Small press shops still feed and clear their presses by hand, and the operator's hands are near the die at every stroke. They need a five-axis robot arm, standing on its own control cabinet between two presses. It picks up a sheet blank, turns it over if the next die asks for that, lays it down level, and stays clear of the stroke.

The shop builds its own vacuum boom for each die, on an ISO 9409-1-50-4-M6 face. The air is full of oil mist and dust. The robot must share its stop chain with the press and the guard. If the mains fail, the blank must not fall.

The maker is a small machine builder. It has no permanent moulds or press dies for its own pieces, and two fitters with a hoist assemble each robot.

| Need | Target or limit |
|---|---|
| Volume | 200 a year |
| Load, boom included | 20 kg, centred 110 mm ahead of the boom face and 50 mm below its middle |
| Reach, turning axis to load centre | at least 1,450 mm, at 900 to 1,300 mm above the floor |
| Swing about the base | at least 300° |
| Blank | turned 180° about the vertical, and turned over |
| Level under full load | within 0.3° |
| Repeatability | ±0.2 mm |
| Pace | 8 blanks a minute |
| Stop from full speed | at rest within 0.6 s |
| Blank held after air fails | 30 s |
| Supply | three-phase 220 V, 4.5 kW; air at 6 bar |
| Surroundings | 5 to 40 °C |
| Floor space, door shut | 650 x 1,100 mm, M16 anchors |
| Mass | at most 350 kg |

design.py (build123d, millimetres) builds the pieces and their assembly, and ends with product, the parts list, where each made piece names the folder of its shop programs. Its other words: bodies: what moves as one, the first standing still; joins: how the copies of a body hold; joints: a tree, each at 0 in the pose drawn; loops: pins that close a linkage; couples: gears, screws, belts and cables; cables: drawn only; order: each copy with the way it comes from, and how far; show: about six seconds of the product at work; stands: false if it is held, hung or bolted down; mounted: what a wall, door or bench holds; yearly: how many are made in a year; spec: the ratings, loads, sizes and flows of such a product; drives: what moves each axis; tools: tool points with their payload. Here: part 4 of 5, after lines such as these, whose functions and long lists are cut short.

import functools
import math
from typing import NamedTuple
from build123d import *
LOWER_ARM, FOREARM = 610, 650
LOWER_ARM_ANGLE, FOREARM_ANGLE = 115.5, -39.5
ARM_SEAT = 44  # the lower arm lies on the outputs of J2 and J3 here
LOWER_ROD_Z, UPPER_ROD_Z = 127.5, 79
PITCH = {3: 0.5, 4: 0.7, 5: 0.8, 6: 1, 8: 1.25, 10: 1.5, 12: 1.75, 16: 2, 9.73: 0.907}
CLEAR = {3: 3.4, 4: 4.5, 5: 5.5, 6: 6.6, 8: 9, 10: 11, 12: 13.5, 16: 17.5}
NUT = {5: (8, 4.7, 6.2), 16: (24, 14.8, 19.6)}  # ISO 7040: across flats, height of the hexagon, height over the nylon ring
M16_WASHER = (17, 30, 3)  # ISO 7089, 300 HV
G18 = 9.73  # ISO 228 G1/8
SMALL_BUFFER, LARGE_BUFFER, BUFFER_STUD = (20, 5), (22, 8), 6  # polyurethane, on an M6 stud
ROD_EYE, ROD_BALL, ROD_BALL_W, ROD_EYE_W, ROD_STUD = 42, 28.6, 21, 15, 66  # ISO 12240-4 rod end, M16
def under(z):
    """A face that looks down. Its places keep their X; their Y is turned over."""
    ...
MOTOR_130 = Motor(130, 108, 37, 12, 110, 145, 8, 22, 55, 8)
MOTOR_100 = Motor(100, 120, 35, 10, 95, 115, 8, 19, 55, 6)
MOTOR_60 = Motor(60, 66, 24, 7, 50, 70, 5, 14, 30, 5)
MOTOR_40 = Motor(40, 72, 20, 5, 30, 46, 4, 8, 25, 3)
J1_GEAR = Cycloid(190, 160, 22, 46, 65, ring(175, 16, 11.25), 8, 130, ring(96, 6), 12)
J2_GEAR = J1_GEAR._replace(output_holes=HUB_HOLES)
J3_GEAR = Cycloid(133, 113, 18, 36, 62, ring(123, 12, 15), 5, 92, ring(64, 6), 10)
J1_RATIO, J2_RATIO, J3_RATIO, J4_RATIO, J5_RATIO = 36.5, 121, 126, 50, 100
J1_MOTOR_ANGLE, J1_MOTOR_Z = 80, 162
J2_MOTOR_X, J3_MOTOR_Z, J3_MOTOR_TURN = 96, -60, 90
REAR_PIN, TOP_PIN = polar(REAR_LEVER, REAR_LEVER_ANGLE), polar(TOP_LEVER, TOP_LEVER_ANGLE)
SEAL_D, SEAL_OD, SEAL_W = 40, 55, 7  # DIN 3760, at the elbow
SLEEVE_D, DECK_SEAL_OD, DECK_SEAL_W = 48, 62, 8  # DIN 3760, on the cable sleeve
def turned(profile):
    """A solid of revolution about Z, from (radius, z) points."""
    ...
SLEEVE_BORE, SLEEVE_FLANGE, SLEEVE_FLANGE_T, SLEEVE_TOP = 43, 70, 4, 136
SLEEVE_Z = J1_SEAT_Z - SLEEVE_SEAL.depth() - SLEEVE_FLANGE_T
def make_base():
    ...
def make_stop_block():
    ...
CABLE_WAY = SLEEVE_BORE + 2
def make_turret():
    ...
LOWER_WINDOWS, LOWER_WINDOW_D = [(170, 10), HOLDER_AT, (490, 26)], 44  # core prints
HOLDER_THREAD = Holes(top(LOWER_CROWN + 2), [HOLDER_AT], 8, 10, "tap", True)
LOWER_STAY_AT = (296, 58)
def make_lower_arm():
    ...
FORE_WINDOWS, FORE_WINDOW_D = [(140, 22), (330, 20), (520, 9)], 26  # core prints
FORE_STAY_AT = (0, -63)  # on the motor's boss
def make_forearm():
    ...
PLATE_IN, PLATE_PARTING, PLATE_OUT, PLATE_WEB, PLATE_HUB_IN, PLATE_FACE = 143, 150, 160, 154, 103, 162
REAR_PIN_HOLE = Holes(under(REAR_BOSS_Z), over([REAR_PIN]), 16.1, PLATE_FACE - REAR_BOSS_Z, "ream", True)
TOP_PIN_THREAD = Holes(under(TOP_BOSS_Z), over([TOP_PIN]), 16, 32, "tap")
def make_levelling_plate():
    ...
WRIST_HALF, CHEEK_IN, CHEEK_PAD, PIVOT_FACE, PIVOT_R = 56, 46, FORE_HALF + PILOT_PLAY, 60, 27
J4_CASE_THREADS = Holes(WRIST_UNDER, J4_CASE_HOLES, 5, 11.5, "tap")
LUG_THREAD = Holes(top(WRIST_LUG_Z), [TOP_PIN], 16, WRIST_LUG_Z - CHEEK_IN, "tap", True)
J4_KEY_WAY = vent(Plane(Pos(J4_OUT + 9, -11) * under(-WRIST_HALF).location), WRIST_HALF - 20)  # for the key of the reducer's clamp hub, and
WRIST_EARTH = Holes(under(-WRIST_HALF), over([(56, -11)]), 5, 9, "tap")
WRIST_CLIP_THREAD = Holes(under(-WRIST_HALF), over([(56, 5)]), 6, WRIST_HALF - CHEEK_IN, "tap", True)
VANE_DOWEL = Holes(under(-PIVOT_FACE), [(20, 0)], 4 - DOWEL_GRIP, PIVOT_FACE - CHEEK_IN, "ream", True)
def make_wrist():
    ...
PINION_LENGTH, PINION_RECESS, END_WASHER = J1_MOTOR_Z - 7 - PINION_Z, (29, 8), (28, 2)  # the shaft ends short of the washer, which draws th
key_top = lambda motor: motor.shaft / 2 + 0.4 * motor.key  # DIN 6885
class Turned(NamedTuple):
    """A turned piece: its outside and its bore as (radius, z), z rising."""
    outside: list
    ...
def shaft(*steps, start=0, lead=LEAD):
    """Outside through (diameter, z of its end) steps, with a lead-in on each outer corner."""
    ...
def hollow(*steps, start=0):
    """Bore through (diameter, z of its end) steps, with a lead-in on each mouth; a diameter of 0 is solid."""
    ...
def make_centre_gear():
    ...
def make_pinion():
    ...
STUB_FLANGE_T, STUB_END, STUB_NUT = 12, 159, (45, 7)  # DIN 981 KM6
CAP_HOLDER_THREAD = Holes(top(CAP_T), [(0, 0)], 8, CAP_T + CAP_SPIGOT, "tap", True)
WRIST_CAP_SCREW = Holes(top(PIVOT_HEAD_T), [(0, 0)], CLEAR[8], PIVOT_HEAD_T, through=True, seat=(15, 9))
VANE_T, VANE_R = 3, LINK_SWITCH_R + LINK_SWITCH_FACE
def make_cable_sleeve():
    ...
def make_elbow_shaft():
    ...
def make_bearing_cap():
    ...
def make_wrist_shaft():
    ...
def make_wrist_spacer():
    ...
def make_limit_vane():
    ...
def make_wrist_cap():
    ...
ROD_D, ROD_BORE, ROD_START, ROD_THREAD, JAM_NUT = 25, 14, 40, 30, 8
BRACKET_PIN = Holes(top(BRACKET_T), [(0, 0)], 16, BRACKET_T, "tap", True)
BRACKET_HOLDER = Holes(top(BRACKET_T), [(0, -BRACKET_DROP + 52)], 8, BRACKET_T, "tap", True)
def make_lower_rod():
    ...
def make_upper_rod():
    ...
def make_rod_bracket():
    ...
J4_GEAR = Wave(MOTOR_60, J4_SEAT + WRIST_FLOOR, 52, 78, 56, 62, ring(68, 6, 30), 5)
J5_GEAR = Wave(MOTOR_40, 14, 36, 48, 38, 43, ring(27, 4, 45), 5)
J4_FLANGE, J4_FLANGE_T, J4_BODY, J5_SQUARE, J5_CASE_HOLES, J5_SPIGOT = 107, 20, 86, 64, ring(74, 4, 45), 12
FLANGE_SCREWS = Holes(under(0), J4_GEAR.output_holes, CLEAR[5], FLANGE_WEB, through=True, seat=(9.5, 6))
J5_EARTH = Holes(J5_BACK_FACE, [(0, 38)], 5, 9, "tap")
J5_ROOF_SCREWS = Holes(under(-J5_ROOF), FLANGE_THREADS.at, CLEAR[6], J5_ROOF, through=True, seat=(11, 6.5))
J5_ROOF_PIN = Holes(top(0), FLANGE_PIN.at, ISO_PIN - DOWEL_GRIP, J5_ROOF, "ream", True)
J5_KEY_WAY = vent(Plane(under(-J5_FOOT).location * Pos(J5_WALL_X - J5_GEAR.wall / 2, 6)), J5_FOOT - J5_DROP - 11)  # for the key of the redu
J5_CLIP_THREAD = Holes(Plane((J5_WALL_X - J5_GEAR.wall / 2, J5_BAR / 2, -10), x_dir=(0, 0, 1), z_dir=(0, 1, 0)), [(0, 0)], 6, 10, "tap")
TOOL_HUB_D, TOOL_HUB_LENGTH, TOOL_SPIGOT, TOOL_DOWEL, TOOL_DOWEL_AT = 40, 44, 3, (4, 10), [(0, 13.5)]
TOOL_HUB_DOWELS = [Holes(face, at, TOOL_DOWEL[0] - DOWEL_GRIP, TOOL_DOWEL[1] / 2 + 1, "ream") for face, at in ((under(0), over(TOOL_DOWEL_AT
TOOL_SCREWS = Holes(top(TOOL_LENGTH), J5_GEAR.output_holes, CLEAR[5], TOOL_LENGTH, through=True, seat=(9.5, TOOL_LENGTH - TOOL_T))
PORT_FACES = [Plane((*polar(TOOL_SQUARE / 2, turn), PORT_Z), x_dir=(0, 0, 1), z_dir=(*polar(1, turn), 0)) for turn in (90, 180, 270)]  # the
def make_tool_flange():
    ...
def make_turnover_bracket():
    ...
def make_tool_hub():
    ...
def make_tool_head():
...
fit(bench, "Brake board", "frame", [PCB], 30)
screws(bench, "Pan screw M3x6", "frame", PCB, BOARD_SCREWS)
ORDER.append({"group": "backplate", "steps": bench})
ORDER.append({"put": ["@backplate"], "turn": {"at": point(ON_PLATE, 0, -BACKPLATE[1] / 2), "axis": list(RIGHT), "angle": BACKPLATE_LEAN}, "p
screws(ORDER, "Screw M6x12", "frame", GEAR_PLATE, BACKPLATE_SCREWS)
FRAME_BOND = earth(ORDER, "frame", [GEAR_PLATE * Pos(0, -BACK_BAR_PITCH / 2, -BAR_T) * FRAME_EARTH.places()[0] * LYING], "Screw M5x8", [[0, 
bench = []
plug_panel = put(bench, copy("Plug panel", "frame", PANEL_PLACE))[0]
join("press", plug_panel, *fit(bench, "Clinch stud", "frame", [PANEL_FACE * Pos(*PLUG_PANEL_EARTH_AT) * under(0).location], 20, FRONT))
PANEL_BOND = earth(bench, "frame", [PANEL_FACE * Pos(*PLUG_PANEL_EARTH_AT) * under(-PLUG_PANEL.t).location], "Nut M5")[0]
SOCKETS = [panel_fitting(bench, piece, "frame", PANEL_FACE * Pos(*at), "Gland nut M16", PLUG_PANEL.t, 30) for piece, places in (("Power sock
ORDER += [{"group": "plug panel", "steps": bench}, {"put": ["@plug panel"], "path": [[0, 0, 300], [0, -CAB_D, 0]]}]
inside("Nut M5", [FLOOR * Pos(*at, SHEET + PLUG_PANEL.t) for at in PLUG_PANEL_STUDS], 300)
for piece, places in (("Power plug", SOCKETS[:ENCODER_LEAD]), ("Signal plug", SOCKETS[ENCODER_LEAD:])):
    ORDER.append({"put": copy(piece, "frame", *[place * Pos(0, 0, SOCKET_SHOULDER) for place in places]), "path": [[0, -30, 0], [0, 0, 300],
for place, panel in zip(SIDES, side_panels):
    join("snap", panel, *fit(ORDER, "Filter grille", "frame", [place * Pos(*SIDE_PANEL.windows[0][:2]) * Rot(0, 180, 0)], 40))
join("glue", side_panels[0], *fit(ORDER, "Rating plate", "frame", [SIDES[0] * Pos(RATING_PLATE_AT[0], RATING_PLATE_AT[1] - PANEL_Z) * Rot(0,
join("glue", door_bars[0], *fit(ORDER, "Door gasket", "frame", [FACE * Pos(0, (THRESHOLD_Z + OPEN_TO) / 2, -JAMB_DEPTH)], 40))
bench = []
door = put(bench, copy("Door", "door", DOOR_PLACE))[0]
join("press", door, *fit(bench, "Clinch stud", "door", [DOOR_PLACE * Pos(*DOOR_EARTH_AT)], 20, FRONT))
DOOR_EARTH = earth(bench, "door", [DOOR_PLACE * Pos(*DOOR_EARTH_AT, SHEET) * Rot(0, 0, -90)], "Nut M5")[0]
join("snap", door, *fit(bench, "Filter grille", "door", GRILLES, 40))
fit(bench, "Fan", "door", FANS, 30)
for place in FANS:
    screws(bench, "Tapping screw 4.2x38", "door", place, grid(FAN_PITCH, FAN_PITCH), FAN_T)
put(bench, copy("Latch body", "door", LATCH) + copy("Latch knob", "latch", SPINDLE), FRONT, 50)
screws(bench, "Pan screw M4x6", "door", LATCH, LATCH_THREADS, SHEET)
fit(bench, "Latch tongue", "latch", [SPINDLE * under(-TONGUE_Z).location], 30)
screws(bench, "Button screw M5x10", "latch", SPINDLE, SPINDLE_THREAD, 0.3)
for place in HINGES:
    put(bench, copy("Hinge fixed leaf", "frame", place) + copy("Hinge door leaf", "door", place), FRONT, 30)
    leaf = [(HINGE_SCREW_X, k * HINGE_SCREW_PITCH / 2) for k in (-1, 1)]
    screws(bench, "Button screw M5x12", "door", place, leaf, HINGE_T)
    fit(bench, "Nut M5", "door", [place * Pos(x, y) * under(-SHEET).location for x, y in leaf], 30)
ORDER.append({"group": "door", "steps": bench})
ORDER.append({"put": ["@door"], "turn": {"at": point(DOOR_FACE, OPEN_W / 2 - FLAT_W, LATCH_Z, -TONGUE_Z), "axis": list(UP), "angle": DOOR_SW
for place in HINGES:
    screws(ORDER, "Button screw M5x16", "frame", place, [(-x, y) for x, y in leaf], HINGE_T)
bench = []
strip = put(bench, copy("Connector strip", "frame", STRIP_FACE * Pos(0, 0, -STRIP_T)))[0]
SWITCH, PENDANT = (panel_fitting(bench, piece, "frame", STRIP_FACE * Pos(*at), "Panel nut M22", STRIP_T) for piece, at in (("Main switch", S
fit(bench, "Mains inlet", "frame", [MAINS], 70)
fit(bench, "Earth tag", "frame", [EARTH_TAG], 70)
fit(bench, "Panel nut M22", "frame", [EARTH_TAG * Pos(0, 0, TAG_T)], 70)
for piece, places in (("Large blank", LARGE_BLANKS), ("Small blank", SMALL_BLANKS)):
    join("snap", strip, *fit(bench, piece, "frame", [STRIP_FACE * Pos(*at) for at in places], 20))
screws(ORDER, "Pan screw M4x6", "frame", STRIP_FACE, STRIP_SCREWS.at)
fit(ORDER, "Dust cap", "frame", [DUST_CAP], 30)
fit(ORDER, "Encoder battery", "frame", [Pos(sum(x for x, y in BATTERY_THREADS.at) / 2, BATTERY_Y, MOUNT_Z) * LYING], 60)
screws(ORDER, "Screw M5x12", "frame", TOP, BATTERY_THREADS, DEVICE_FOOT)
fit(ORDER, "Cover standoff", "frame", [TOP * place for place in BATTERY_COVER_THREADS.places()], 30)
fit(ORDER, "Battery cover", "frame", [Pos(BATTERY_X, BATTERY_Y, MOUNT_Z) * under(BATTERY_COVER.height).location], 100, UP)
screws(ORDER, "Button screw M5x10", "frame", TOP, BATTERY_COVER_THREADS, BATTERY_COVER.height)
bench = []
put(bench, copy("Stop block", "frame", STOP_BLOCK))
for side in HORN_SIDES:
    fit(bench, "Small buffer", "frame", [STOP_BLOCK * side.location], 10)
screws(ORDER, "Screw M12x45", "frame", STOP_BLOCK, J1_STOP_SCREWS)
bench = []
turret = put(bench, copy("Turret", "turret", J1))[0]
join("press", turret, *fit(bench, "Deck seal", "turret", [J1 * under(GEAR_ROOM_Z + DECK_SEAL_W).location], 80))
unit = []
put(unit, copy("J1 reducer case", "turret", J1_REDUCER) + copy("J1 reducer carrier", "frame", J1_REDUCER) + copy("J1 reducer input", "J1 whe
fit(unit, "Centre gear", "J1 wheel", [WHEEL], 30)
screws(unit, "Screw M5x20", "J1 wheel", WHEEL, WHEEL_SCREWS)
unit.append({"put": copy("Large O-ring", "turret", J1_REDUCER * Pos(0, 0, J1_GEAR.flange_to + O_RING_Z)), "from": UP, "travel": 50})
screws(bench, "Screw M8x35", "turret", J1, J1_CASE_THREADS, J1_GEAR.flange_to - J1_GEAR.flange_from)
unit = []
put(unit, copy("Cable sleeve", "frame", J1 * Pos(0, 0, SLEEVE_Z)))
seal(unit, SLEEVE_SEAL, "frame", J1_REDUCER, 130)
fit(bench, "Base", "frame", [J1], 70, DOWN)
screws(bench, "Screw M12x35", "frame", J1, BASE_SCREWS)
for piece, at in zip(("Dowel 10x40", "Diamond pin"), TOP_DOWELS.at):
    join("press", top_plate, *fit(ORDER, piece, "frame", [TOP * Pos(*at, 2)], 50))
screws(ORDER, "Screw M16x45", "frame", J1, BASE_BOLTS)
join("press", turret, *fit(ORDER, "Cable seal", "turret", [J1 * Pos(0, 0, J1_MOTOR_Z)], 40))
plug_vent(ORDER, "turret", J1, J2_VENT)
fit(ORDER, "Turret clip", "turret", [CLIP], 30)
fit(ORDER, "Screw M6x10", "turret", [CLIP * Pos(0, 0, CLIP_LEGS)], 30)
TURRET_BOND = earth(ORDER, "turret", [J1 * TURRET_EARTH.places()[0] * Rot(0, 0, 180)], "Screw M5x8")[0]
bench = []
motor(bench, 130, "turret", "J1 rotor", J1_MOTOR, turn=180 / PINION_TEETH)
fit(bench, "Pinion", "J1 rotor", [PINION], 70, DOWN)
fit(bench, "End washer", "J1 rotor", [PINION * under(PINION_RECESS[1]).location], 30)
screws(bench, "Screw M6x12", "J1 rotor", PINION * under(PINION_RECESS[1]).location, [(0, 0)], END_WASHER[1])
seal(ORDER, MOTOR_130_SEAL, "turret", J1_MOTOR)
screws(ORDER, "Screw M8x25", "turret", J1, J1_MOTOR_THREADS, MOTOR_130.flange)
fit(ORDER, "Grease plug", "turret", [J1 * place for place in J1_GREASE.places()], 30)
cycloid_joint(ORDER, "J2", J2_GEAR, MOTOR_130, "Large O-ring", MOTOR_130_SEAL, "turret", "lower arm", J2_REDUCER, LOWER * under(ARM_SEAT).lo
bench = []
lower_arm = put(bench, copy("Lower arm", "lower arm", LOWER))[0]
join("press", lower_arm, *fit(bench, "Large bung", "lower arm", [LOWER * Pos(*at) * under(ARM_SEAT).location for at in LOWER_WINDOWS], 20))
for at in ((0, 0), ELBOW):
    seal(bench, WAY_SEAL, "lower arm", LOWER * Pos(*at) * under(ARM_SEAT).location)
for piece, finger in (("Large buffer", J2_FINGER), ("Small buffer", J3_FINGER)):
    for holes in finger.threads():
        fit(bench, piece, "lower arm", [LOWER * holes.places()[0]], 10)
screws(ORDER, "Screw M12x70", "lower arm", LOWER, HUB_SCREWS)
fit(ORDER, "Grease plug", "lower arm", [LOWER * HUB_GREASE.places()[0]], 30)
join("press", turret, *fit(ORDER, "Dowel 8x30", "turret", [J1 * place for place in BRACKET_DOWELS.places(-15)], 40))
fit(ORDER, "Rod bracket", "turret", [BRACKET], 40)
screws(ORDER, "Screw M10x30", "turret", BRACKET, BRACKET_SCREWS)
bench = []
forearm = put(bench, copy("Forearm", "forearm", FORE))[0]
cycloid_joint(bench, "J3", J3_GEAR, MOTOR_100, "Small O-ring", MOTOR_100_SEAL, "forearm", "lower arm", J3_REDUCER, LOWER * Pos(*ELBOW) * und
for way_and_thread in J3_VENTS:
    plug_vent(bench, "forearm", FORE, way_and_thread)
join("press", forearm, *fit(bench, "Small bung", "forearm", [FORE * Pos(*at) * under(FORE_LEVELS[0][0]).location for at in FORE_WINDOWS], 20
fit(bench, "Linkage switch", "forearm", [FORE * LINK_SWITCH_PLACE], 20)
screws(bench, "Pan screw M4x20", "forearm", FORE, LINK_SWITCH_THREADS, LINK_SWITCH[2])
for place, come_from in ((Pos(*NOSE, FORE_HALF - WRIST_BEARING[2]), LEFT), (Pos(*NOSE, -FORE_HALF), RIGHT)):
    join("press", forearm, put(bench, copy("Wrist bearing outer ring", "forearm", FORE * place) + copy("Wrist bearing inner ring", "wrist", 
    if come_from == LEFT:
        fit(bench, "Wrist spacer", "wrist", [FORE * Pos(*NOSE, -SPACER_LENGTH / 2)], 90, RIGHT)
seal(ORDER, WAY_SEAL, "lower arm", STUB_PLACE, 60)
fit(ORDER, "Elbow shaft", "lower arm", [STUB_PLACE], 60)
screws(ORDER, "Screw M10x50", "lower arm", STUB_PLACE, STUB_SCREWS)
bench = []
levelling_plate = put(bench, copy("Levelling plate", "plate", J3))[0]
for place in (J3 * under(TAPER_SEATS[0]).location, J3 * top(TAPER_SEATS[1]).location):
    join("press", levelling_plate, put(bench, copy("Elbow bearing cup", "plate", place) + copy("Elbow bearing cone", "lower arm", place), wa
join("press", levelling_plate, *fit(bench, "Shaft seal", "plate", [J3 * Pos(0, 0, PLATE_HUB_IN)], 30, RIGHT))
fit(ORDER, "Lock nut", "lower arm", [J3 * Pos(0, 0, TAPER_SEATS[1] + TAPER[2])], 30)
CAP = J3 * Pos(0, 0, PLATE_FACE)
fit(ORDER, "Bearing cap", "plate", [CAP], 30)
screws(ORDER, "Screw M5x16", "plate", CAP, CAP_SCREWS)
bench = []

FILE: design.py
join("press", *put(bench, copy("Wrist", "wrist", PIVOT)), *fit(bench, "Dowel 4x10", "wrist", [PIVOT * VANE_DOWEL.places(VANE_T - 0.5 - TOOL_DOWEL[1])[0]], 20))
put(bench, copy("J4 reducer case", "wrist", J4) + copy("J4 reducer output", "flange", J4) + copy("J4 reducer wave generator", "J4 rotor", J4), DOWN, 50)
screws(bench, "Screw M5x30", "wrist", PIVOT, J4_CASE_THREADS, J4_FLANGE_T)
j4_rotor = motor(bench, 60, "wrist", "J4 rotor", J4_MOTOR, UP, 160)[1]
join("clamp", "J4 reducer wave generator-1", j4_rotor)
screws(bench, "Screw M5x16", "wrist", J4_MOTOR, MOTOR_60.holes(), MOTOR_60.flange)
plug_vent(bench, "wrist", PIVOT, J4_KEY_WAY)
fit(bench, "Tool flange", "flange", [FLANGE], 30, DOWN)
screws(bench, "Screw M5x16", "flange", FLANGE, FLANGE_SCREWS)
unit = []
join("press", *put(unit, copy("Turnover bracket", "flange", FLANGE)), *fit(unit, "Dowel 6x16", "flange", [FLANGE * Pos(*J5_ROOF_PIN.at[0], -10)], 30))
group(bench, "turnover bracket", unit, DOWN, 30)
screws(bench, "Screw M6x20", "flange", FLANGE, J5_ROOF_SCREWS)
put(bench, copy("J5 reducer case", "flange", J5) + copy("J5 reducer output", "tool", J5) + copy("J5 reducer wave generator", "J5 rotor", J5 * Rot(0, 0, 90)), FRONT, 90)
screws(bench, "Screw M5x40", "flange", J5, J5_CASE_SCREWS)
WRIST_BOND = earth(bench, "wrist", [PIVOT * WRIST_EARTH.places()[0]], "Screw M5x8")[0]
J5_BOND = earth(bench, "flange", [FLANGE * J5_EARTH.places()[0] * Rot(0, 0, 180)], "Screw M5x8")[0]
WRIST_CLIP, J5_CLIP = PIVOT * WRIST_CLIP_THREAD.places()[0] * LYING, FLANGE * J5_CLIP_THREAD.places()[0] * Rot(0, 0, 180)
for body, place in (("wrist", WRIST_CLIP), ("flange", J5_CLIP)):
    fit(bench, "Cable clip", body, [place], 30)
    fit(bench, "Screw M6x10", body, [place * Pos(0, 0, CLIP_LEGS)], 30)
j5_rotor = motor(bench, 40, "flange", "J5 rotor", J5_MOTOR, BACK, 50)[1]
join("clamp", "J5 reducer wave generator-1", j5_rotor)
screws(bench, "Screw M4x12", "flange", J5_MOTOR, MOTOR_40.holes(), MOTOR_40.flange)
plug_vent(bench, "flange", FLANGE, J5_KEY_WAY)
unit = []
tool_hub = put(unit, copy("Tool hub", "tool", HUB))[0]
for holes in TOOL_HUB_DOWELS:
    join("press", tool_hub, *fit(unit, "Dowel 4x10", "tool", [HUB * holes.places(-TOOL_DOWEL[1] / 2)[0]], 20))
group(bench, "tool hub", unit, FRONT, 30)
fit(bench, "Tool head", "tool", [TOOL], 30)
screws(bench, "Screw M5x65", "tool", TOOL, TOOL_SCREWS)
FEED, *OUTLETS = (TOOL * face.location * Rot(0, 0, turn) for face, turn in zip(PORT_FACES, (-120, -30, 0)))
for place in (FEED, *OUTLETS):
    fit(bench, "Elbow fitting", "tool", [place], 20)
group(ORDER, "wrist", bench, (0, -0.7071, -0.7071), 200)
fit(ORDER, "Wrist shaft", "wrist", [PIVOT * under(PIVOT_FACE).location], 140, LEFT)
fit(ORDER, "Limit vane", "wrist", [PIVOT * Pos(0, 0, -PIVOT_FACE - VANE_T)], 30, RIGHT)
WRIST_CAP_PLACE = PIVOT * under(-PIVOT_FACE - VANE_T).location
fit(ORDER, "Wrist cap", "wrist", [WRIST_CAP_PLACE], 30)
screws(ORDER, "Screw M8x25", "wrist", WRIST_CAP_PLACE, WRIST_CAP_SCREW)


def levelling_rod(name, start, centres, ball_bodies, come_from):
    """A tube with a rod end and a jam nut at each end; it runs along X of start. The far end has a left-hand thread, so turning the tube sets its centres to those of the arm beside it."""
    body, own = name.lower(), []
    put(own, copy(name, body, start * Pos(ROD_START, 0) * Rot(0, 90, 0)))
    for k, (end, pin, hand) in enumerate(zip((start, start * Pos(centres, 0) * Rot(0, 0, 180)), ball_bodies, ("", " LH"))):
        eye = []
        put(eye, copy(f"Rod end eye{hand}", body, end) + copy(f"Rod end ball{hand}", pin, end))
        fit(eye, f"Jam nut{hand}", body, [end * Pos(ROD_START - JAM_NUT, 0) * Rot(0, 90, 0) * Rot(0, 0, 30)], 50)
        group(own, f"{body} end {k + 1}", eye, way(end, -1, 0, 0), 40)
    group(ORDER, body, own, come_from, 150)


LOWER_ROD = J2 * Pos(*REAR_PIN, LOWER_ROD_Z) * Rot(0, 0, LOWER_ARM_ANGLE)
UPPER_ROD = J3 * Pos(*TOP_PIN, UPPER_ROD_Z) * Rot(0, 0, FOREARM_ANGLE)
# the four pins are tightened to 100 N m
fit(ORDER, "Washer M16", "plate", [J3 * holes.places()[0] for holes in (REAR_PIN_HOLE, TOP_PIN_THREAD)], 20)
fit(ORDER, "Washer M16", "wrist", [PIVOT * LUG_THREAD.places()[0]], 20)
levelling_rod("Lower rod", LOWER_ROD, LOWER_ARM, ("turret", "plate"), way(LOWER, 0, 1, 0))
fit(ORDER, "Washer M16", "turret", [BRACKET * BRACKET_PIN.places(ROD_BALL_W)[0]], 20)
screws(ORDER, "Screw M16x40", "turret", BRACKET, BRACKET_PIN, ROD_BALL_W + M16_WASHER[2])
screws(ORDER, "Screw M16x70", "plate", J3, REAR_PIN_HOLE, ROD_BALL_W + M16_WASHER[2])
for piece, lift in (("Washer M16", 0), ("Nut M16", M16_WASHER[2])):
    fit(ORDER, piece, "plate", [J3 * Pos(*REAR_PIN, PLATE_FACE + lift)], 40)
levelling_rod("Upper rod", UPPER_ROD, FOREARM, ("plate", "wrist"), way(FORE, 0, 1, 0))
screws(ORDER, "Screw M16x50", "plate", J3, TOP_PIN_THREAD, ROD_BALL_W + M16_WASHER[2])
screws(ORDER, "Screw M16x45", "wrist", PIVOT, LUG_THREAD, ROD_BALL_W + M16_WASHER[2])

# the junction box and the conduit's holders
bench = []
box = put(bench, copy("Junction box", "forearm", BOX))[0]
join("press", box, *fit(bench, "Clinch stud", "forearm", [BOX * Pos(*at) for at in (*BOX_DEVICE_HOLES, BOX_EARTH_AT)], 20, way(BOX, z=-1)))
wall = lambda turn, along, height, reach: BOX * Rot(0, 0, turn) * Pos(reach, along, height) * Rot(0, 90, 0)
CONDUIT_GLAND = panel_fitting(bench, "Conduit gland", "forearm", wall(180, 0, CONDUIT_GLAND_Z, BOX_A / 2), "Gland nut M50", SHEET, 30)
WRIST_GLAND = panel_fitting(bench, "Split gland", "forearm", wall(0, *SPLIT_GLAND_AT, BOX_A / 2), "Gland nut M32", SHEET, 30)
TUBE_GLAND = panel_fitting(bench, "Cable gland", "forearm", wall(0, *TUBE_GLAND_AT, BOX_A / 2), "Gland nut M16", SHEET, 30)
SILENCER = panel_fitting(bench, "Silencer", "forearm", wall(0, *SILENCER_AT, BOX_A / 2), "Gland nut M16", SHEET, 30)
for turn, along in LID_SCREWS:
    join("press", box, *fit(bench, "Clinch nut", "forearm", [wall(turn, along, BOX_H - LID_SCREW_DROP, BOX_B / 2) * under(-SHEET).location], 20))
group(ORDER, "junction box", bench, way(BOX), 60)
screws(ORDER, "Screw M6x12", "forearm", BOX, BOX_FEET, SHEET)
VACUUM, VESSEL, JUNCTION = (BOX * Pos(*at, SHEET) * LYING for at in (VACUUM_UNIT_AT, RESERVOIR_AT, BOX_TERMINALS_AT))
fit(ORDER, "Vacuum unit", "forearm", [VACUUM], 120)
fit(ORDER, "Vacuum reservoir", "forearm", [VESSEL], 120)
fit(ORDER, "Box terminals", "forearm", [JUNCTION], 120)
fit(ORDER, "Nut M5", "forearm", [BOX * Pos(*at, SHEET + DEVICE_FOOT) for at in BOX_DEVICE_HOLES], 110)
BOX_EARTH = earth(ORDER, "forearm", [BOX * Pos(*BOX_EARTH_AT, SHEET) * Rot(0, 0, 180)], "Nut M5")[0]
bench = []
lid = put(bench, copy("Box lid", "forearm", BOX * under(BOX_H).location))[0]
join("glue", lid, *fit(bench, "Lid gasket", "forearm", [BOX * under(BOX_H - SHEET).location], 30))
group(ORDER, "lid", bench, way(BOX), 40)
for turn, along in LID_SCREWS:
    fit(ORDER, "Pan screw M4x6", "forearm", [wall(turn, along, BOX_H - LID_SCREW_DROP, BOX_LID.b / 2)], 25)
HOLDERS = [BRACKET * BRACKET_HOLDER.places()[0], LOWER * HOLDER_THREAD.places()[0], CAP * CAP_HOLDER_THREAD.places()[0] * Rot(0, 0, 90)]
for piece, body, place in zip(("Conduit clamp", "Conduit guide", "Conduit guide"), ("turret", "lower arm", "plate"), HOLDERS):
    fit(ORDER, piece, body, [place], 20)
# the stays of the J3 motor's cables; each clamp has its insert on the side away from the conduit
STAY_CLAMPS = {}

for body, foot, turn in (("lower arm", LOWER * Pos(*LOWER_STAY_AT) * under(ARM_SEAT).location * LYING, 180), ("forearm", FORE * Pos(*FORE_STAY_AT) * under(J3_MOTOR_Z).location, 0)):
    stay = foot * Pos(-STAY_SCREWS_AT[0], -STAY_SCREWS_AT[1])
    fit(ORDER, "Cable stay", body, [stay], 20)
    screws(ORDER, "Screw M6x16" if body == "forearm" else "Screw M6x12", body, stay, [(x, y) for x, y, d in CABLE_STAY.foot_holes], CABLE_STAY.t)
    STAY_CLAMPS[body] = [stay * place * Rot(0, 0, turn) for place in STAY_THREADS.places()]
    for piece, place in zip(("Power cable clamp", "Encoder cable clamp"), STAY_CLAMPS[body]):
        fit(ORDER, piece, body, [place], 20)


def copies(piece, shape):
    return [place * shape for body, place in COPIES[piece]]


if __name__ == "__main__":
    assembly = Compound(children=[
        *copies("Foot plate", make_foot_plate()),  # Foot plate
        *copies("Stand leg", make_stand_leg()),  # Stand leg
        *copies("Stand side rail", make_stand_side_rail()),  # Stand side rail
        *copies("Stand cross rail", make_stand_cross_rail()),  # Stand cross rail
        *copies("Stand pad", make_stand_pad()),  # Stand pad
        *copies("Cabinet pad", make_cabinet_pad()),  # Cabinet pad
        *copies("Hinge post", make_hinge_post()),  # Hinge post
        *copies("Post", make_post()),  # Post
        *copies("Front sill", make_front_sill()),  # Front sill
        *copies("Side sill", make_side_sill()),  # Side sill
        *copies("Floor panel", make_floor_panel()),  # Floor panel
        *copies("Front head rail", make_front_head_rail()),  # Front head rail
        *copies("Side head rail", make_side_head_rail()),  # Side head rail
        *copies("Top plate", make_top_plate()),  # Top plate
        *copies("Tab", make_tab()),  # Tab
        *copies("Door bar", make_door_bar()),  # Door bar
        *copies("Door jamb", make_door_jamb()),  # Door jamb
        *copies("Backplate bar", make_backplate_bar()),  # Backplate bar
        *copies("Side panel", make_side_panel()),  # Side panel
        *copies("Control panel", make_control_panel()),  # Control panel
        *copies("Rear panel", make_rear_panel()),  # Rear panel
        *copies("Screw M16x40", screw("ISO4762", 16, 40)),  # Screw M16x40
        *copies("Toothed washer M16", washer(*PAD_WASHER)),  # Toothed washer M16
        *copies("Blanking plug", sealing_plug(EYE_THREADS.d)),  # Blanking plug
        *copies("Rivet nut", make_rivet_nut()),  # Rivet nut
        *copies("Large grommet", grommet(TOP_CABLE_HOLES[0].d, SLEEVE_BORE + 1, 20)),  # Large grommet
        *copies("Small grommet", grommet(TOP_CABLE_HOLES[1].d, 8, 4)),  # Small grommet
        *copies("Emergency stop", panel_part(22, 12, 36, [(29, 12), (40, 24), (34, 28)])),  # Emergency stop
        *copies("Brake release button", panel_part(22, 12, 44, [(29, 9), (32, 18)])),  # Brake release button
        *copies("Interlock socket", make_pendant_socket()),  # Interlock socket
        *copies("Panel nut M22", nut(22, 27, 4)),  # Panel nut M22
        *copies("Air inlet", panel_part(GLAND, 10, 22, [(20, 5), (14, 12)], 6)),  # Air inlet
        *copies("Gland nut M16", nut(GLAND, 19, 4)),  # Gland nut M16
        *copies("Backplate", make_backplate()),  # Backplate
        *copies("Large servo drive", device(LARGE_DRIVE, 10)),  # Large servo drive
        *copies("Small servo drive", device(SMALL_DRIVE, 7)),  # Small servo drive
        *copies("Motion controller", device(CONTROLLER)),  # Motion controller
        *copies("Power supply", device(SUPPLY)),  # Power supply
        *copies("Line filter", device(LINE_FILTER)),  # Line filter
        *copies("Braking resistor", make_braking_resistor()),  # Braking resistor
        *copies("Harness clamp", p_clip(HARNESS_CLAMP)),  # Harness clamp
        *copies("Screw M5x8", screw("ISO4762", 5, 8)),  # Screw M5x8
        *copies("DIN rail", top_hat(DIN_RAIL)),  # DIN rail
        *copies("Short DIN rail", top_hat(SHORT_RAIL)),  # Short DIN rail
        *copies("Circuit breaker", rail_device(BREAKER)),  # Circuit breaker
        *copies("Control breaker", rail_device(CONTROL_BREAKER)),  # Control breaker
        *copies("Contactor", rail_device(CONTACTOR)),  # Contactor
        *copies("Safety relay", rail_device(SAFETY_RELAY)),  # Safety relay
        *copies("Rail terminals", rail_device(TERMINALS)),  # Rail terminals
        *copies("Signal terminals", rail_device(SIGNALS)),  # Signal terminals
        *copies("Screw M5x6", screw("ISO4762", 5, 6)),  # Screw M5x6
        *copies("Earth terminal", make_ring_terminal()),  # Earth terminal
        *copies("Toothed washer", washer(5.3, 10, TOOTHED_T)),  # Toothed washer
        *copies("Board spacer", standoff(3, 5.5, BOARD_LIFT)),  # Board spacer
        *copies("Brake board", make_brake_board()),  # Brake board
        *copies("Pan screw M3x6", screw("ISO7045", 3, 6)),  # Pan screw M3x6
        *copies("Screw M6x12", screw("ISO4762", 6, 12)),  # Screw M6x12
        *copies("Plug panel", make_plug_panel()),  # Plug panel
        *copies("Power socket", harness_socket(POWER_PLUG[0])),  # Power socket
        *copies("Signal socket", harness_socket(SIGNAL_PLUG[0])),  # Signal socket
        *copies("Power plug", harness_plug(*POWER_PLUG)),  # Power plug
        *copies("Signal plug", harness_plug(*SIGNAL_PLUG)),  # Signal plug
        *copies("Filter grille", make_grille()),  # Filter grille
        *copies("Rating plate", make_rating_plate()),  # Rating plate
        *copies("Door gasket", gasket(OPEN_W, OPEN_TO - THRESHOLD_Z)),  # Door gasket
        *copies("Door", make_door()),  # Door
        *copies("Clinch stud", make_clinch_stud()),  # Clinch stud
        *copies("Nut M5", nut(5, *NUT[5])),  # Nut M5
        *copies("Fan", make_fan()),  # Fan
        *copies("Tapping screw 4.2x38", screw("TAPPING", 4.2, 38)),  # Tapping screw 4.2x38
        *copies("Latch body", make_latch_body()),  # Latch body
        *copies("Latch knob", make_latch_knob()),  # Latch knob
        *copies("Pan screw M4x6", screw("ISO7045", 4, 6)),  # Pan screw M4x6
        *copies("Hinge fixed leaf", hinge_leaf(-1)),  # Hinge fixed leaf
        *copies("Hinge door leaf", hinge_leaf(1)),  # Hinge door leaf
        *copies("Button screw M5x12", screw("ISO7380", 5, 12)),  # Button screw M5x12
        *copies("Latch tongue", make_latch_tongue()),  # Latch tongue
        *copies("Button screw M5x10", screw("ISO7380", 5, 10)),  # Button screw M5x10
        *copies("Button screw M5x16", screw("ISO7380", 5, 16)),  # Button screw M5x16
        *copies("Connector strip", make_connector_strip()),  # Connector strip
        *copies("Main switch", make_main_switch()),  # Main switch
        *copies("Pendant socket", make_pendant_socket()),  # Pendant socket
        *copies("Mains inlet", panel_part(22, 12, 28, [(42, 3), (34, 20), (28, 26)])),  # Mains inlet
        *copies("Earth tag", make_earth_tag()),  # Earth tag
        *copies("Large blank", blank(LARGE_BLANK)),  # Large blank
        *copies("Small blank", blank(SMALL_BLANK)),  # Small blank
        *copies("Dust cap", turned(Turned(shaft((30, 14)), hollow((26, 11), (0, 14))).profile())),  # Dust cap
        *copies("Encoder battery", device(BATTERY)),  # Encoder battery
        *copies("Screw M5x12", screw("ISO4762", 5, 12)),  # Screw M5x12
        *copies("Cover standoff", standoff(5, 8, COVER_POST)),  # Cover standoff
        *copies("Battery cover", make_battery_cover()),  # Battery cover
        *copies("Turret", make_turret()),  # Turret
        *copies("Deck seal", shaft_seal(SLEEVE_D, DECK_SEAL_OD, DECK_SEAL_W)),  # Deck seal
        *copies("J1 reducer case", cycloid_case(J1_GEAR, J1_INPUT_D - 3)),  # J1 reducer case
        *copies("J1 reducer carrier", cycloid_carrier(J1_GEAR, J1_INPUT_D, J1_INPUT_BORE)),  # J1 reducer carrier
        *copies("J1 reducer input", make_j1_reducer_input()),  # J1 reducer input
        *copies("Centre gear", make_centre_gear()),  # Centre gear
        *copies("Screw M5x20", screw("ISO4762", 5, 20)),  # Screw M5x20
        *copies("Large O-ring", o_ring(O_RING_BORES[0], O_RING)),  # Large O-ring
        *copies("Screw M8x35", screw("ISO4762", 8, 35)),  # Screw M8x35
        *copies("Cable sleeve", make_cable_sleeve()),  # Cable sleeve
        *copies("O-ring 66x2", o_ring(66, 2)),  # O-ring 66x2
        *copies("Base", make_base()),  # Base
        *copies("Stop block", make_stop_block()),  # Stop block
        *copies("Small buffer", buffer(*SMALL_BUFFER)),  # Small buffer
        *copies("Screw M12x35", screw("ISO4762", 12, 35)),  # Screw M12x35
        *copies("Screw M12x45", screw("ISO4762", 12, 45)),  # Screw M12x45
        *copies("Dowel 10x40", dowel(10, 40)),  # Dowel 10x40
        *copies("Diamond pin", make_diamond_pin()),  # Diamond pin

        *copies("Cable seal", make_cable_seal()),  # Cable seal
        *copies("Screw M16x45", screw("ISO4762", 16, 45)),  # Screw M16x45
        *copies("Sealing plug", sealing_plug(8)),  # Sealing plug
        *copies("Turret clip", p_clip(TURRET_CLIP)),  # Turret clip
        *copies("Cable clip", p_clip(SMALL_CLIP)),  # Cable clip
        *copies("Screw M6x10", screw("ISO4762", 6, 10)),  # Screw M6x10
        *copies("Motor 130 stator", motor_case(MOTOR_130)),  # Motor 130 stator
        *copies("Motor 130 rotor", motor_rotor(MOTOR_130)),  # Motor 130 rotor
        *copies("Pinion", make_pinion()),  # Pinion
        *copies("End washer", washer(CLEAR[6], *END_WASHER)),  # End washer
        *copies("O-ring 110x2", o_ring(110, 2)),  # O-ring 110x2
        *copies("Screw M8x25", screw("ISO4762", 8, 25)),  # Screw M8x25
        *copies("Grease plug", make_grease_plug()),  # Grease plug
        *copies("J2 reducer case", cycloid_case(J2_GEAR)),  # J2 reducer case
        *copies("J2 reducer carrier", cycloid_carrier(J2_GEAR, MOTOR_130.shaft + 12, 14)),  # J2 reducer carrier
        *copies("J2 reducer input", cycloid_input(MOTOR_130, ARM_SEAT + J2_MOTOR_X)),  # J2 reducer input
        *copies("Screw M6x20", screw("ISO4762", 6, 20)),  # Screw M6x20
        *copies("Lower arm", make_lower_arm()),  # Lower arm
        *copies("Large bung", bung(LOWER_WINDOW_D, 7)),  # Large bung
        *copies("Large buffer", buffer(*LARGE_BUFFER)),  # Large buffer
        *copies("O-ring 20x2", o_ring(20, 2)),  # O-ring 20x2
        *copies("Screw M12x70", screw("ISO4762", 12, 70)),  # Screw M12x70
        *copies("Dowel 8x30", dowel(8, 30)),  # Dowel 8x30
        *copies("Rod bracket", make_rod_bracket()),  # Rod bracket
        *copies("Screw M10x30", screw("ISO4762", 10, 30)),  # Screw M10x30
        *copies("Forearm", make_forearm()),  # Forearm
        *copies("J3 reducer case", cycloid_case(J3_GEAR)),  # J3 reducer case
        *copies("J3 reducer carrier", cycloid_carrier(J3_GEAR, MOTOR_100.shaft + 12, 14)),  # J3 reducer carrier
        *copies("J3 reducer input", cycloid_input(MOTOR_100, ARM_SEAT - J3_MOTOR_Z)),  # J3 reducer input
        *copies("Small O-ring", o_ring(O_RING_BORES[1], O_RING)),  # Small O-ring
        *copies("Screw M5x30", screw("ISO4762", 5, 30)),  # Screw M5x30
        *copies("O-ring 95x1.5", o_ring(95, 1.5)),  # O-ring 95x1.5
        *copies("Motor 100 stator", motor_case(MOTOR_100)),  # Motor 100 stator
        *copies("Motor 100 rotor", motor_rotor(MOTOR_100)),  # Motor 100 rotor
        *copies("Small bung", bung(FORE_WINDOW_D, 7)),  # Small bung
        *copies("Linkage switch", make_linkage_switch()),  # Linkage switch
        *copies("Pan screw M4x20", screw("ISO7045", 4, 20)),  # Pan screw M4x20
        *copies("Wrist bearing outer ring", make_ball_bearing_outer()),  # Wrist bearing outer ring
        *copies("Wrist bearing inner ring", make_ball_bearing_inner()),  # Wrist bearing inner ring
        *copies("Wrist spacer", make_wrist_spacer()),  # Wrist spacer
        *copies("Elbow shaft", make_elbow_shaft()),  # Elbow shaft
        *copies("Screw M10x50", screw("ISO4762", 10, 50)),  # Screw M10x50
        *copies("Levelling plate", make_levelling_plate()),  # Levelling plate
        *copies("Elbow bearing cup", make_taper_cup()),  # Elbow bearing cup
        *copies("Elbow bearing cone", make_taper_cone()),  # Elbow bearing cone
        *copies("Shaft seal", shaft_seal(SEAL_D, SEAL_OD, SEAL_W)),  # Shaft seal
        *copies("Lock nut", make_lock_nut()),  # Lock nut
        *copies("Bearing cap", make_bearing_cap()),  # Bearing cap
        *copies("Screw M5x16", screw("ISO4762", 5, 16)),  # Screw M5x16
        *copies("Wrist", make_wrist()),  # Wrist
        *copies("J4 reducer case", make_j4_reducer_case()),  # J4 reducer case
        *copies("J4 reducer output", wave_output(J4_GEAR)),  # J4 reducer output
        *copies("J4 reducer wave generator", wave_generator(J4_GEAR)),  # J4 reducer wave generator
        *copies("Motor 60 stator", motor_case(MOTOR_60)),  # Motor 60 stator
        *copies("Motor 60 rotor", motor_rotor(MOTOR_60)),  # Motor 60 rotor
        *copies("Tool flange", make_tool_flange()),  # Tool flange
        *copies("Turnover bracket", make_turnover_bracket()),  # Turnover bracket
        *copies("Dowel 6x16", dowel(6, 16)),  # Dowel 6x16
        *copies("J5 reducer case", make_j5_reducer_case()),  # J5 reducer case
        *copies("J5 reducer output", wave_output(J5_GEAR, J5_SPIGOT)),  # J5 reducer output
        *copies("J5 reducer wave generator", wave_generator(J5_GEAR)),  # J5 reducer wave generator
        *copies("Screw M5x40", screw("ISO4762", 5, 40)),  # Screw M5x40
        *copies("Motor 40 stator", motor_case(MOTOR_40)),  # Motor 40 stator
        *copies("Motor 40 rotor", motor_rotor(MOTOR_40)),  # Motor 40 rotor
        *copies("Screw M4x12", screw("ISO4762", 4, 12)),  # Screw M4x12
        *copies("Tool hub", make_tool_hub()),  # Tool hub
        *copies("Dowel 4x10", dowel(*TOOL_DOWEL)),  # Dowel 4x10
        *copies("Tool head", make_tool_head()),  # Tool head
        *copies("Screw M5x65", screw("ISO4762", 5, 65)),  # Screw M5x65
        *copies("Elbow fitting", make_elbow_fitting()),  # Elbow fitting
        *copies("Wrist shaft", make_wrist_shaft()),  # Wrist shaft
        *copies("Wrist cap", make_wrist_cap()),  # Wrist cap
        *copies("Limit vane", make_limit_vane()),  # Limit vane
        *copies("Lower rod", make_lower_rod()),  # Lower rod
        *copies("Rod end eye", make_rod_end_eye()),  # Rod end eye
        *copies("Rod end ball", make_rod_end_ball()),  # Rod end ball
        *copies("Jam nut", nut(16, NUT[16][0], JAM_NUT)),  # Jam nut
        *copies("Rod end eye LH", make_rod_end_eye()),  # Rod end eye LH
        *copies("Rod end ball LH", make_rod_end_ball()),  # Rod end ball LH
        *copies("Jam nut LH", nut(16, NUT[16][0], JAM_NUT)),  # Jam nut LH
        *copies("Washer M16", washer(*M16_WASHER)),  # Washer M16
        *copies("Screw M16x70", screw("ISO4762", 16, 70)),  # Screw M16x70
        *copies("Nut M16", nut(16, *NUT[16])),  # Nut M16
        *copies("Upper rod", make_upper_rod()),  # Upper rod
        *copies("Screw M16x50", screw("ISO4762", 16, 50)),  # Screw M16x50
        *copies("Junction box", make_junction_box()),  # Junction box
        *copies("Conduit gland", panel_part(50, 12, 12, [(56, 8), (47, 32)], CONDUIT + 0.5)),  # Conduit gland
        *copies("Gland nut M50", nut(50, 58, 6)),  # Gland nut M50
        *copies("Split gland", make_split_gland()),  # Split gland
        *copies("Gland nut M32", nut(SPLIT_GLAND, 36, 5)),  # Gland nut M32
        *copies("Cable gland", panel_part(GLAND, 8, 8, [(20, 5), (18, 15), (14, 18)], 10)),  # Cable gland
        *copies("Silencer", panel_part(GLAND, 8, 16, [(20, 5), (18, 15), (14, 18)], 6)),  # Silencer
        *copies("Vacuum unit", device(VACUUM_UNIT)),  # Vacuum unit
        *copies("Vacuum reservoir", make_vacuum_reservoir()),  # Vacuum reservoir
        *copies("Box terminals", device(BOX_TERMINALS)),  # Box terminals
        *copies("Box lid", make_box_lid()),  # Box lid
        *copies("Lid gasket", gasket(BOX_LID.a - 2 * SHEET, BOX_LID.b - 2 * SHEET, BEND_R)),  # Lid gasket
        *copies("Clinch nut", make_clinch_nut()),  # Clinch nut
        *copies("Conduit clamp", conduit_holder(CONDUIT)),  # Conduit clamp
        *copies("Conduit guide", conduit_holder(CONDUIT, 2)),  # Conduit guide
        *copies("Cable stay", make_cable_stay()),  # Cable stay
        *copies("Screw M6x16", screw("ISO4762", 6, 16)),  # Screw M6x16
        *copies("Power cable clamp", end_clamp(LEAD_D[2])),  # Power cable clamp
        *copies("Encoder cable clamp", end_clamp(LEAD_D[ENCODER_LEAD + 2])),  # Encoder cable clamp
    ])

# ---------------------------------------------------------------- the product
BLUE = "#1268b8 paint"
PIECES = {}


def made(material, finish, *names):
    PIECES.update({name: {"folder": name.lower().replace(" ", "_"), "material": material, "finish": finish} for name in names})


def bought(name, sold_as, material, finish, grams, threads=(), **more):
    PIECES[name] = {"bought": sold_as, "material": material, "finish": finish, "grams": grams, **({"threads": list(threads)} if threads else {}), **more}


def thread(male, d, pitch, start, end):
    return [{"male": male, "d": d, "pitch": pitch, "from": [0, 0, start], "to": [0, 0, end]}]


made("mild steel S235", BLUE, "Foot plate", "Stand leg", "Stand side rail", "Stand cross rail", "Stand pad", "Cabinet pad", "Post", "Hinge post", "Front sill", "Side sill", "Front head rail", "Side head rail",
     "Top plate", "Tab", "Door bar", "Door jamb", "Backplate bar", "Rod bracket", "Lower rod", "Upper rod", "Cable stay")
made("structural steel S355", BLUE, "Stop block")
made("steel DC01", BLUE, "Floor panel", "Side panel", "Control panel", "Rear panel", "Door", "Connector strip", "Junction box", "Box lid")
made("steel DC01", "#d5e4f0 paint", "Battery cover")
made("mild steel S235", "zinc steel", "Backplate", "Plug panel", "Limit vane", "Latch tongue")
made("aluminium 5052-H32", "aluminium", "Rating plate")
made("FR4", "green plastic", "Brake board")
made("ductile iron", BLUE, "Base", "Turret", "Lower arm")
made("aluminium A356", BLUE, "Forearm", "Levelling plate", "Wrist")
made("case-hardening steel 16MnCr5", "steel", "Centre gear", "Pinion")
made("alloy steel 42CrMo4", "blackened steel", "Elbow shaft")
made("steel C45", "blackened steel", "Cable sleeve", "Wrist spacer")
made("steel C45", BLUE, "Wrist shaft", "Wrist cap", "Tool flange")
made("aluminium 6061-T6", BLUE, "Bearing cap")
made("aluminium 6061-T6", "#1d1a22 paint", "Turnover bracket", "Tool hub")
made("aluminium 6061-T6", "aluminium", "Tool head")

STANDARDS = {"Screw": "ISO4762", "Pan screw": "ISO7045", "Button screw": "ISO7380", "Tapping screw": "TAPPING", "Dowel": "ISO2338", "Nut": "ISO7040", "Washer": "ISO7089", "O-ring": "ORING"}
for piece in COPIES:
    kind, _, size = piece.rpartition(" ")
    if kind in STANDARDS:
        PIECES[piece] = {"bought": f"{STANDARDS[kind]} {size}", "finish": {"Screw": "blackened steel", "O-ring": "black rubber"}.get(kind, "zinc steel")}
for piece in ("Screw M8x35", "Screw M16x45", "Screw M16x50", "Screw M16x70", "Nut M16", "Washer M16", "Screw M5x30", "Screw M10x30"):  # painted over with the arm
    PIECES[piece]["finish"] = "#0e4a8c paint"
PIECES["Jam nut"] = {"bought": "ISO4035 M16", "finish": BLUE}
bought("Jam nut LH", "thin hexagon nut M16, left-hand, DIN 439", "steel", BLUE, 18, thread(False, 16, 2, 0, JAM_NUT))
PIECES["Clinch nut"], PIECES["Clinch stud"] = {"bought": "CLINCH M4"}, {"bought": "STUD M5x12"}
PIECES["Wrist bearing inner ring"] = PIECES["Wrist bearing outer ring"] = {"bought": "BEARING 6004"}
PIECES["Large O-ring"], PIECES["Small O-ring"] = ({"bought": f"ORING {bore}x{O_RING}"} for bore in O_RING_BORES)

for size, sold_as, grams in ((MOTOR_130, "AC servo motor 130 frame, 220 V 1.5 kW, 7.2 N m, 3000 rpm, shaft seal, 24 V brake of 10 N m, 17-bit absolute encoder", (5700, 1900)),
                             (MOTOR_100, "AC servo motor 100 frame, 220 V 1 kW, 3.2 N m, 4500 rpm, shaft seal, 24 V brake of 8 N m, 17-bit absolute encoder", (3400, 1100)),
                             (MOTOR_60, "AC servo motor 60 frame, 220 V 400 W, 1.27 N m, 4500 rpm, shaft seal, 17-bit absolute encoder", (900, 300)),
                             (MOTOR_40, "AC servo motor 40 frame, 220 V 100 W, 0.32 N m, 5000 rpm, shaft seal, 24 V brake of 0.32 N m, 17-bit absolute encoder", (500, 130))):
    bought(f"Motor {size.frame} stator", sold_as, "aluminium", "#1d1a22 paint", grams[0])
    bought(f"Motor {size.frame} rotor", sold_as, "steel", "steel", grams[1], shaft_thread(size).threads() if size.frame >= 100 else ())
for name, gear, sold_as, grams in (("J1", J1_GEAR, f"hollow cycloidal reducer 190, {J1_RATIO} to 1, 390 N m, with main bearings and seal", (3700, 4300, 1000)),
                                   ("J2", J2_GEAR, f"cycloidal reducer 190, {J2_RATIO} to 1, 600 N m, with main bearings and seal", (3700, 4900, 400)),
                                   ("J3", J3_GEAR, f"cycloidal reducer 133, {J3_RATIO} to 1, 245 N m, with main bearings and seal", (1600, 2000, 200))):
    bought(f"{name} reducer case", sold_as, "steel", BLUE, grams[0])
    bought(f"{name} reducer carrier", sold_as, "steel", "steel", grams[1], output_threads(gear).threads())
    bought(f"{name} reducer input", sold_as, "steel", "steel", grams[2], J1_INPUT_THREADS.threads() if name == "J1" else ())
for name, gear, sold_as, finish, grams in (("J4", J4_GEAR, f"strain wave reducer, unit 25, {J4_RATIO} to 1, 39 N m, with crossed roller bearing and clamp hub", BLUE, (850, 500, 150)),
                                           ("J5", J5_GEAR, f"strain wave reducer, square gearhead 17, {J5_RATIO} to 1, 24 N m, with crossed roller bearing for a moment of 64 N m and clamp hub", "grey steel", (450, 240, 70))):
    bought(f"{name} reducer case", sold_as, "steel", finish, grams[0])
    bought(f"{name} reducer output", sold_as, "steel", "steel", grams[1], wave_threads(gear).threads())
    bought(f"{name} reducer wave generator", sold_as, "steel", "steel", grams[2])
for name, grams in (("Elbow bearing cup", 56), ("Elbow bearing cone", 114)):
    bought(name, "taper roller bearing 32006, 30 x 55 x 17", "bearing steel 100Cr6", "ground steel", grams)
ROD_END = "spherical eye bearing ISO 12240-4 on an M16 stud, bore 16, 23 kN"
for hand, sold_as in (("", ROD_END), (" LH", f"{ROD_END}, left-hand")):
    bought(f"Rod end eye{hand}", sold_as, "steel", BLUE, 132, [{"male": True, "d": 16, "pitch": 2, "from": [ROD_STUD, 0, 0], "to": [26, 0, 0]}])
    bought(f"Rod end ball{hand}", sold_as, "bearing steel", "chrome", 53)
bought("Shaft seal", "radial shaft seal 40 x 55 x 7, NBR", "rubber NBR", "black rubber", 12)
bought("Deck seal", "radial shaft seal 48 x 62 x 8, NBR", "rubber NBR", "black rubber", 15)
bought("Lock nut", "bearing lock nut KM6, M30 x 1.5, self-locking", "steel", "steel", 43, thread(False, 30, 1.5, 0, STUB_NUT[1]))
bought("Diamond pin", "diamond locating pin 10 m6 x 40 with collar, hardened and ground", "steel", "steel", 20)
for name, (d, height), grams in (("Small buffer", SMALL_BUFFER, 5), ("Large buffer", LARGE_BUFFER, 7)):
    bought(name, f"stop buffer {d} x {height}, polyurethane 95 Shore A, on an M6 stud", "TPU", "black rubber", grams, thread(True, 6, 1, 0, -BUFFER_STUD))
bought("Linkage switch", "flat inductive proximity switch 52 x 30 x 14, flush, range 10 mm, 24 V, make contact, with lead and M8 plug", "PBT", "black plastic", 60)
for name, grams in (("Door gasket", 13), ("Lid gasket", 5)):
    bought(name, f"self-adhesive sponge strip {SPONGE_W} x {SPONGE_T}, soft closed-cell NBR foam", "foam", "black rubber", grams)
bought("Cable seal", f"split sealing plug with strain relief for {len(LEAD_D)} leads, for a {CABLE_WAY} mm hole", "rubber NBR", "black rubber", 30)
bought("Harness clamp", "rubber-lined steel cable clamp for a 35 mm bundle, M5", "steel", "black rubber", 26)
bought("Silencer", "bulkhead exhaust silencer M16, push-in for 6 mm tube", "brass", "grey steel", 30, thread(True, 16, 1.5, 0, -8))
bought("End washer", "shaft end washer 6.6 x 28 x 2", "steel", "blackened steel", 9)
bought("Grease plug", "screw plug M10 with collar and seal", "steel", "blackened steel", 8, thread(True, 10, 1.5, 0, -8))
bought("Sealing plug", "sealing plug M8 x 8, hexagon socket, thread pre-coated with sealant", "steel", "blackened steel", 2, thread(True, 8, 1.25, 0, -8))
bought("Blanking plug", "sealing plug M10 x 10, hexagon socket, thread pre-coated with sealant", "steel", "zinc steel", 5, thread(True, 10, 1.5, 0, -10))
bought("Rivet nut", "blind rivet nut M5, flat head, sheet 0.5-3, steel", "steel", "zinc steel", 2, thread(False, 5, 0.8, -6.5, -12))
bought("Large bung", "ribbed rubber bung for a 44 mm hole", "rubber NBR", "black rubber", 9)
bought("Small bung", "ribbed rubber bung for a 26 mm hole", "rubber NBR", "black rubber", 4)
bought("Large grommet", "push-in rubber grommet with bell mouth, for a 60 mm hole, bore 44", "rubber EPDM", "black rubber", 75)
bought("Small grommet", "push-in rubber grommet with bell mouth, for a 20 mm hole, bore 8", "rubber EPDM", "black rubber", 8)
bought("Cable clip", "rubber-lined steel cable clamp for a 15 mm bundle, M6", "steel", "black rubber", 13)
bought("Turret clip", "rubber-lined steel cable clamp for an 18 mm bundle, M6", "steel", "black rubber", 15)
for name, d in (("Power cable clamp", LEAD_D[2]), ("Encoder cable clamp", LEAD_D[ENCODER_LEAD + 2])):
    bought(name, f"hinged end clamp for {J3_CONDUIT} mm conduit, with a slit rubber insert that grips a cable of {d} mm, M8 stud", "PA6", "black plastic", 35, thread(True, 8, 1.25, 0, -HOLDER_STUD))
for name, sold_as in (("Conduit clamp", "hinged clamp with a rib that grips 36 mm conduit, M8 stud"), ("Conduit guide", "hinged holder in which 36 mm conduit slides, M8 stud")):
    bought(name, sold_as, "PA6", "black plastic", 30, thread(True, 8, 1.25, 0, -HOLDER_STUD))
bought("Conduit gland", "conduit gland M50 for 36 mm corrugated conduit", "PA6", "black plastic", 60, thread(True, 50, 1.5, 0, -12))
bought("Gland nut M50", "gland lock nut M50 x 1.5", "PA6", "black plastic", 12, thread(False, 50, 1.5, 0, 6))
bought("Cable gland", "brass cable gland M16", "brass", "nickel", 22, thread(True, 16, 1.5, 0, -8))
bought("Split gland", "brass cable gland M32 with a slit insert for three cables of 4, 8 and 9 mm; without the insert it passes plugs up to 24 mm", "brass", "nickel", 70, thread(True, 32, 1.5, 0, -10))
bought("Gland nut M32", "gland lock nut M32 x 1.5", "brass", "nickel", 13, thread(False, 32, 1.5, 0, 5))
for name, (coupling, _), sold_as, grams in (("Power", POWER_PLUG, "M15, screened and coded, 3 poles and earth of 630 V 14 A, and 2 brake poles", 45), ("Signal", SIGNAL_PLUG, "M12, screened and coded, 8 poles of 30 V 2 A", 25)):
    bought(f"{name} socket", f"circular panel connector {sold_as}", "zinc", "nickel", 25, thread(True, 16, 1.5, 0, -8) + thread(True, coupling, 1, SOCKET_SHOULDER, SOCKET_SHOULDER + SOCKET_NOSE))
    bought(f"{name} plug", f"circular cable connector {sold_as}", "zinc", "nickel", grams, thread(False, coupling, 1, 0, SOCKET_NOSE + 2))
bought("Air inlet", "push-in bulkhead union for 6 mm tube, M16", "brass", "nickel", 25, thread(True, 16, 1.5, 0, -10))
bought("Gland nut M16", "gland lock nut M16 x 1.5", "brass", "nickel", 4, thread(False, 16, 1.5, 0, 4))
bought("Panel nut M22", "panel nut M22 x 1.5", "brass", "nickel", 7, thread(False, 22, 1.5, 0, 4))
PANEL_THREAD = thread(True, 22, 1.5, 0, -12)
bought("Mains inlet", "circular mains connector, 3 poles and earth, 250 V 25 A, with screw cap", "PA6", "black plastic", 70, PANEL_THREAD)
bought("Main switch", "rotary main switch, 3 poles, 250 V 25 A", "PA6", "black plastic", 60, PANEL_THREAD)
bought("Pendant socket", "circular connector, 19 poles, keyed, for the teach pendant", "zinc", "nickel", 45, PANEL_THREAD)
bought("Emergency stop", "emergency stop button 22 mm, 2 break contacts, 24 V", "PA6", "red plastic", 60, PANEL_THREAD)
bought("Brake release button", "push button 22 mm with a guard collar, momentary, 2 make contacts, 24 V 3 A", "PA6", "black plastic", 55, PANEL_THREAD)
bought("Interlock socket", "circular connector, 19 poles, coded apart from the pendant's, for guard, outside stop, reset and press", "zinc", "nickel", 45, PANEL_THREAD)
bought("Dust cap", "dust cap on a tether, for the pendant socket", "rubber", "black rubber", 10)
bought("Large blank", "snap-in hole plug 32", "PA6", "white plastic", 3)
bought("Small blank", "snap-in hole plug 25", "PA6", "white plastic", 2)
bought("Filter grille", "snap-in filter grille 150 with mat, for a 125 cut-out", "ABS", "#ebe6e0 plastic", 150)
bought("Fan", "axial fan 120 x 120 x 25, 24 V 4 W, 135 m3/h", "PBT-GF30", "black plastic", 160)
for name in ("Hinge fixed leaf", "Hinge door leaf"):
    bought(name, "cabinet butt hinge 54 x 54, die-cast", "zinc", "nickel", 45)
LATCH_UNIT = "quarter-turn cabinet latch 27 x 86, key-locked, with detent"
bought("Latch body", LATCH_UNIT, "zinc", "chrome", 130, LATCH_THREADS.threads())
bought("Latch knob", LATCH_UNIT, "zinc", "#9a1638 paint", 30, SPINDLE_THREAD.threads())
bought("Large servo drive", "AC servo drive, three-phase 220 V 1.5 kW, 9 A, 27 A peak, separate control supply, dynamic brake, EtherCAT, safe torque off", "aluminium", "dark grey plastic", 1900)
bought("Small servo drive", "AC servo drive, three-phase 220 V 400 W, 2.8 A, 8.5 A peak, separate control supply, dynamic brake, EtherCAT, safe torque off", "aluminium", "dark grey plastic", 900)
bought("Motion controller", "robot motion controller 24 V 15 W, EtherCAT, 16 inputs, 16 outputs", "aluminium", "black paint", 900)
bought("Power supply", "enclosed power supply 220 V to 24 V 10 A, 240 W", "aluminium", "aluminium", 900)
bought("Line filter", "three-phase line filter 250 V 30 A", "steel", "zinc steel", 1100)
bought("Braking resistor", "braking resistor 30 ohm 300 W, aluminium case, with thermal cut-out and M5 earth stud", "aluminium", "aluminium", 700,
       [{"male": True, "d": 5, "pitch": PITCH[5], "from": [*RESISTOR_EARTH_AT, DEVICE_FOOT], "to": [*RESISTOR_EARTH_AT, 12]}])
for name, grams in (("DIN rail", 120), ("Short DIN rail", 40)):
    bought(name, "top hat rail EN 60715, 35 x 7.5", "steel", "zinc steel", grams)
bought("Circuit breaker", "circuit breaker 3 poles, C25, with rail clip", "PA6", "white plastic", 330)
bought("Control breaker", "circuit breaker 2 poles, C10, with rail clip", "PA6", "white plastic", 220)
bought("Contactor", "contactor 3 poles 25 A, 24 V coil, with two mirror contacts and rail clip", "PA6", "light grey plastic", 380)
bought("Safety relay", "configurable safety relay 24 V, 16 inputs, 6 redundant make contacts of 6 A with a settable off delay, with rail clip", "PA6", "yellow plastic", 450)
bought("Rail terminals", "row of 12 terminal blocks 4 mm2, with bridges and rail clip", "PA6", "grey plastic", 160)
bought("Signal terminals", "row of 12 double-deck terminal blocks 1.5 mm2, 24 circuits, one fused at 2 A and one at 1 A, with rail clip", "PA6", "grey plastic", 170)
bought("Earth terminal", "ring terminal M5, 4 mm2", "copper", "tin", 2)
bought("Toothed washer", "toothed lock washer DIN 6798 A, M5", "spring steel", "zinc steel", 0.3)
bought("Toothed washer M16", "toothed lock washer DIN 6798 A, M16", "spring steel", "blackened steel", 3)
bought("Earth tag", "toothed earth tag for a 22 mm gland, with a 6.3 blade", "brass", "tin", 3)
bought("Cover standoff", "hexagon standoff M5 x 60, male and female", "steel", "zinc steel", 25, thread(True, 5, 0.8, 0, -10) + thread(False, 5, 0.8, COVER_POST, COVER_POST - 10))
bought("Board spacer", "hexagon standoff M3 x 10, male and female", "brass", "brass", 2, thread(True, 3, 0.5, 0, -6) + thread(False, 3, 0.5, BOARD_LIFT, BOARD_LIFT - 6))
bought("Encoder battery", "battery box with three 3.6 V lithium thionyl cells, fused", "ABS", "black plastic", 140)
bought("Vacuum unit", "vacuum ejector with suction filter, non-return valve, reservoir port, piped exhaust, vacuum switch, and 24 V 2 W valves: supply, normally open, and release, sprung to hold", "aluminium", "aluminium", 380)
bought("Vacuum reservoir", "vacuum reservoir 0.25 litre on a foot, push-in for 6 mm tube", "aluminium", "aluminium", 160)
bought("Box terminals", "plug rail with keyed plugs: two screened for motors, two screened for encoders, one of 8 poles for valves and switches", "PA6", "green plastic", 120)
bought("Elbow fitting", "push-in elbow G1/8 for 6 mm tube", "PBT", "black plastic", 12, thread(True, G18, PITCH[G18], 0, -7))

BODIES = {"frame": []}
for piece, placed in COPIES.items():
    for k, (body, place) in enumerate(placed):
        BODIES.setdefault(body, []).append(f"{piece}-{k + 1}")


def hinge(name, on, moves, place, axis, **more):
    return {"name": name, "type": "hinge", "on": on, "moves": moves, "at": point(place), "axis": list(axis), **more}


def geared(rotor, joint, ratio, between):
    return {"follows": rotor, "drive": joint, "ratio": ratio, "between": [f"{name}-1" for name in between], "unit": True}


def drive(joint, size, number, rated, peak, speed, brake=True):
    return {"joint": joint, "by": [f"Motor {size} stator-{number}", f"Motor {size} rotor-{number}"], "rated": rated, "peak": peak, "speed": speed, "brake": brake}


CABLES = []
BLACK, GREY, GREEN, RED, WHITE = "black rubber", "grey rubber", "#3c8a3c rubber", "#b02020 rubber", "#e8eef2 plastic"


def lead(d, finish, *stops):
    CABLES.append({"d": d, "finish": finish, "through": list(stops)})


def stop(body, place, at, heading):
    return [body, point(place, *at), way(place, *heading)]


def against(at):
    return [at[0], at[1], [-v for v in at[2]]]


def plug(body, place, size, which):
    """Where a cable enters a motor's power (0) or encoder (1) plug."""
    z, d, height = motor_plugs(size)[which]
    if size.frame >= 100:
        return stop(body, place, (1.2 * d, size.frame / 2 + height - 0.4 * d - 1, z), (-1, 0, 0))
    return stop(body, place, (0, size.frame / 2 + height, z), (0, -1, 0))


def terminal(place, size, end, x=0, body="frame"):
    """Where a cable leaves the upper (1) or lower (-1) terminals of a device, or its face (0)."""
    return stop(body, place, (x, end * (size.h / 2 - 14), size.depth - 8 * (not end)), (0, 0, 1))

def clamp_screw(x, size, end, along=0):
    return stop("frame", RAIL, (x + along, end * (size.h / 2 - 8), 3 + 0.7 * size.depth), (0, 0, 1))


def wire(d, finish, start, end, *between):
    lead(d, finish, start, *between, against(end))


def through_j1(k):
    """Through the clamp on the cabinet's floor, where drips run off, and up through the sleeve to the seal on the turret."""
    (u, v), (reach, lift) = SLEEVE_WAYS[k], HARNESS_CLAMP.middle()
    clamp = [stop("frame", FLOOR_CLAMP, (x, reach - BUNDLED * u, lift + z), heading) for x, z, heading in ((0, -BUNDLED * v, LEFT), (-76 - v, 100, UP))]
    return [*clamp, stop("frame", J1, (u, v, -120), UP), stop("frame", J1, (u, v, SLEEVE_Z), UP), stop("turret", J1, (u, v, J1_MOTOR_Z + 12), UP)]


def to_panel(k, *start):
    """The cabinet's part of a lead, which ends in the back of its socket."""
    lead(LEAD_D[k], BLACK, *start, stop("frame", SOCKETS[k], (0, 56, -SOCKET_BACK - 56), FRONT), stop("frame", SOCKETS[k], (0, 0, -SOCKET_BACK), UP))


def from_panel(k):
    """The arm's part of a lead, from its plug to the turret."""
    return [stop("frame", SOCKETS[k], (0, 0, SOCKET_SHOULDER + PLUG_LENGTH), UP), *through_j1(k)]
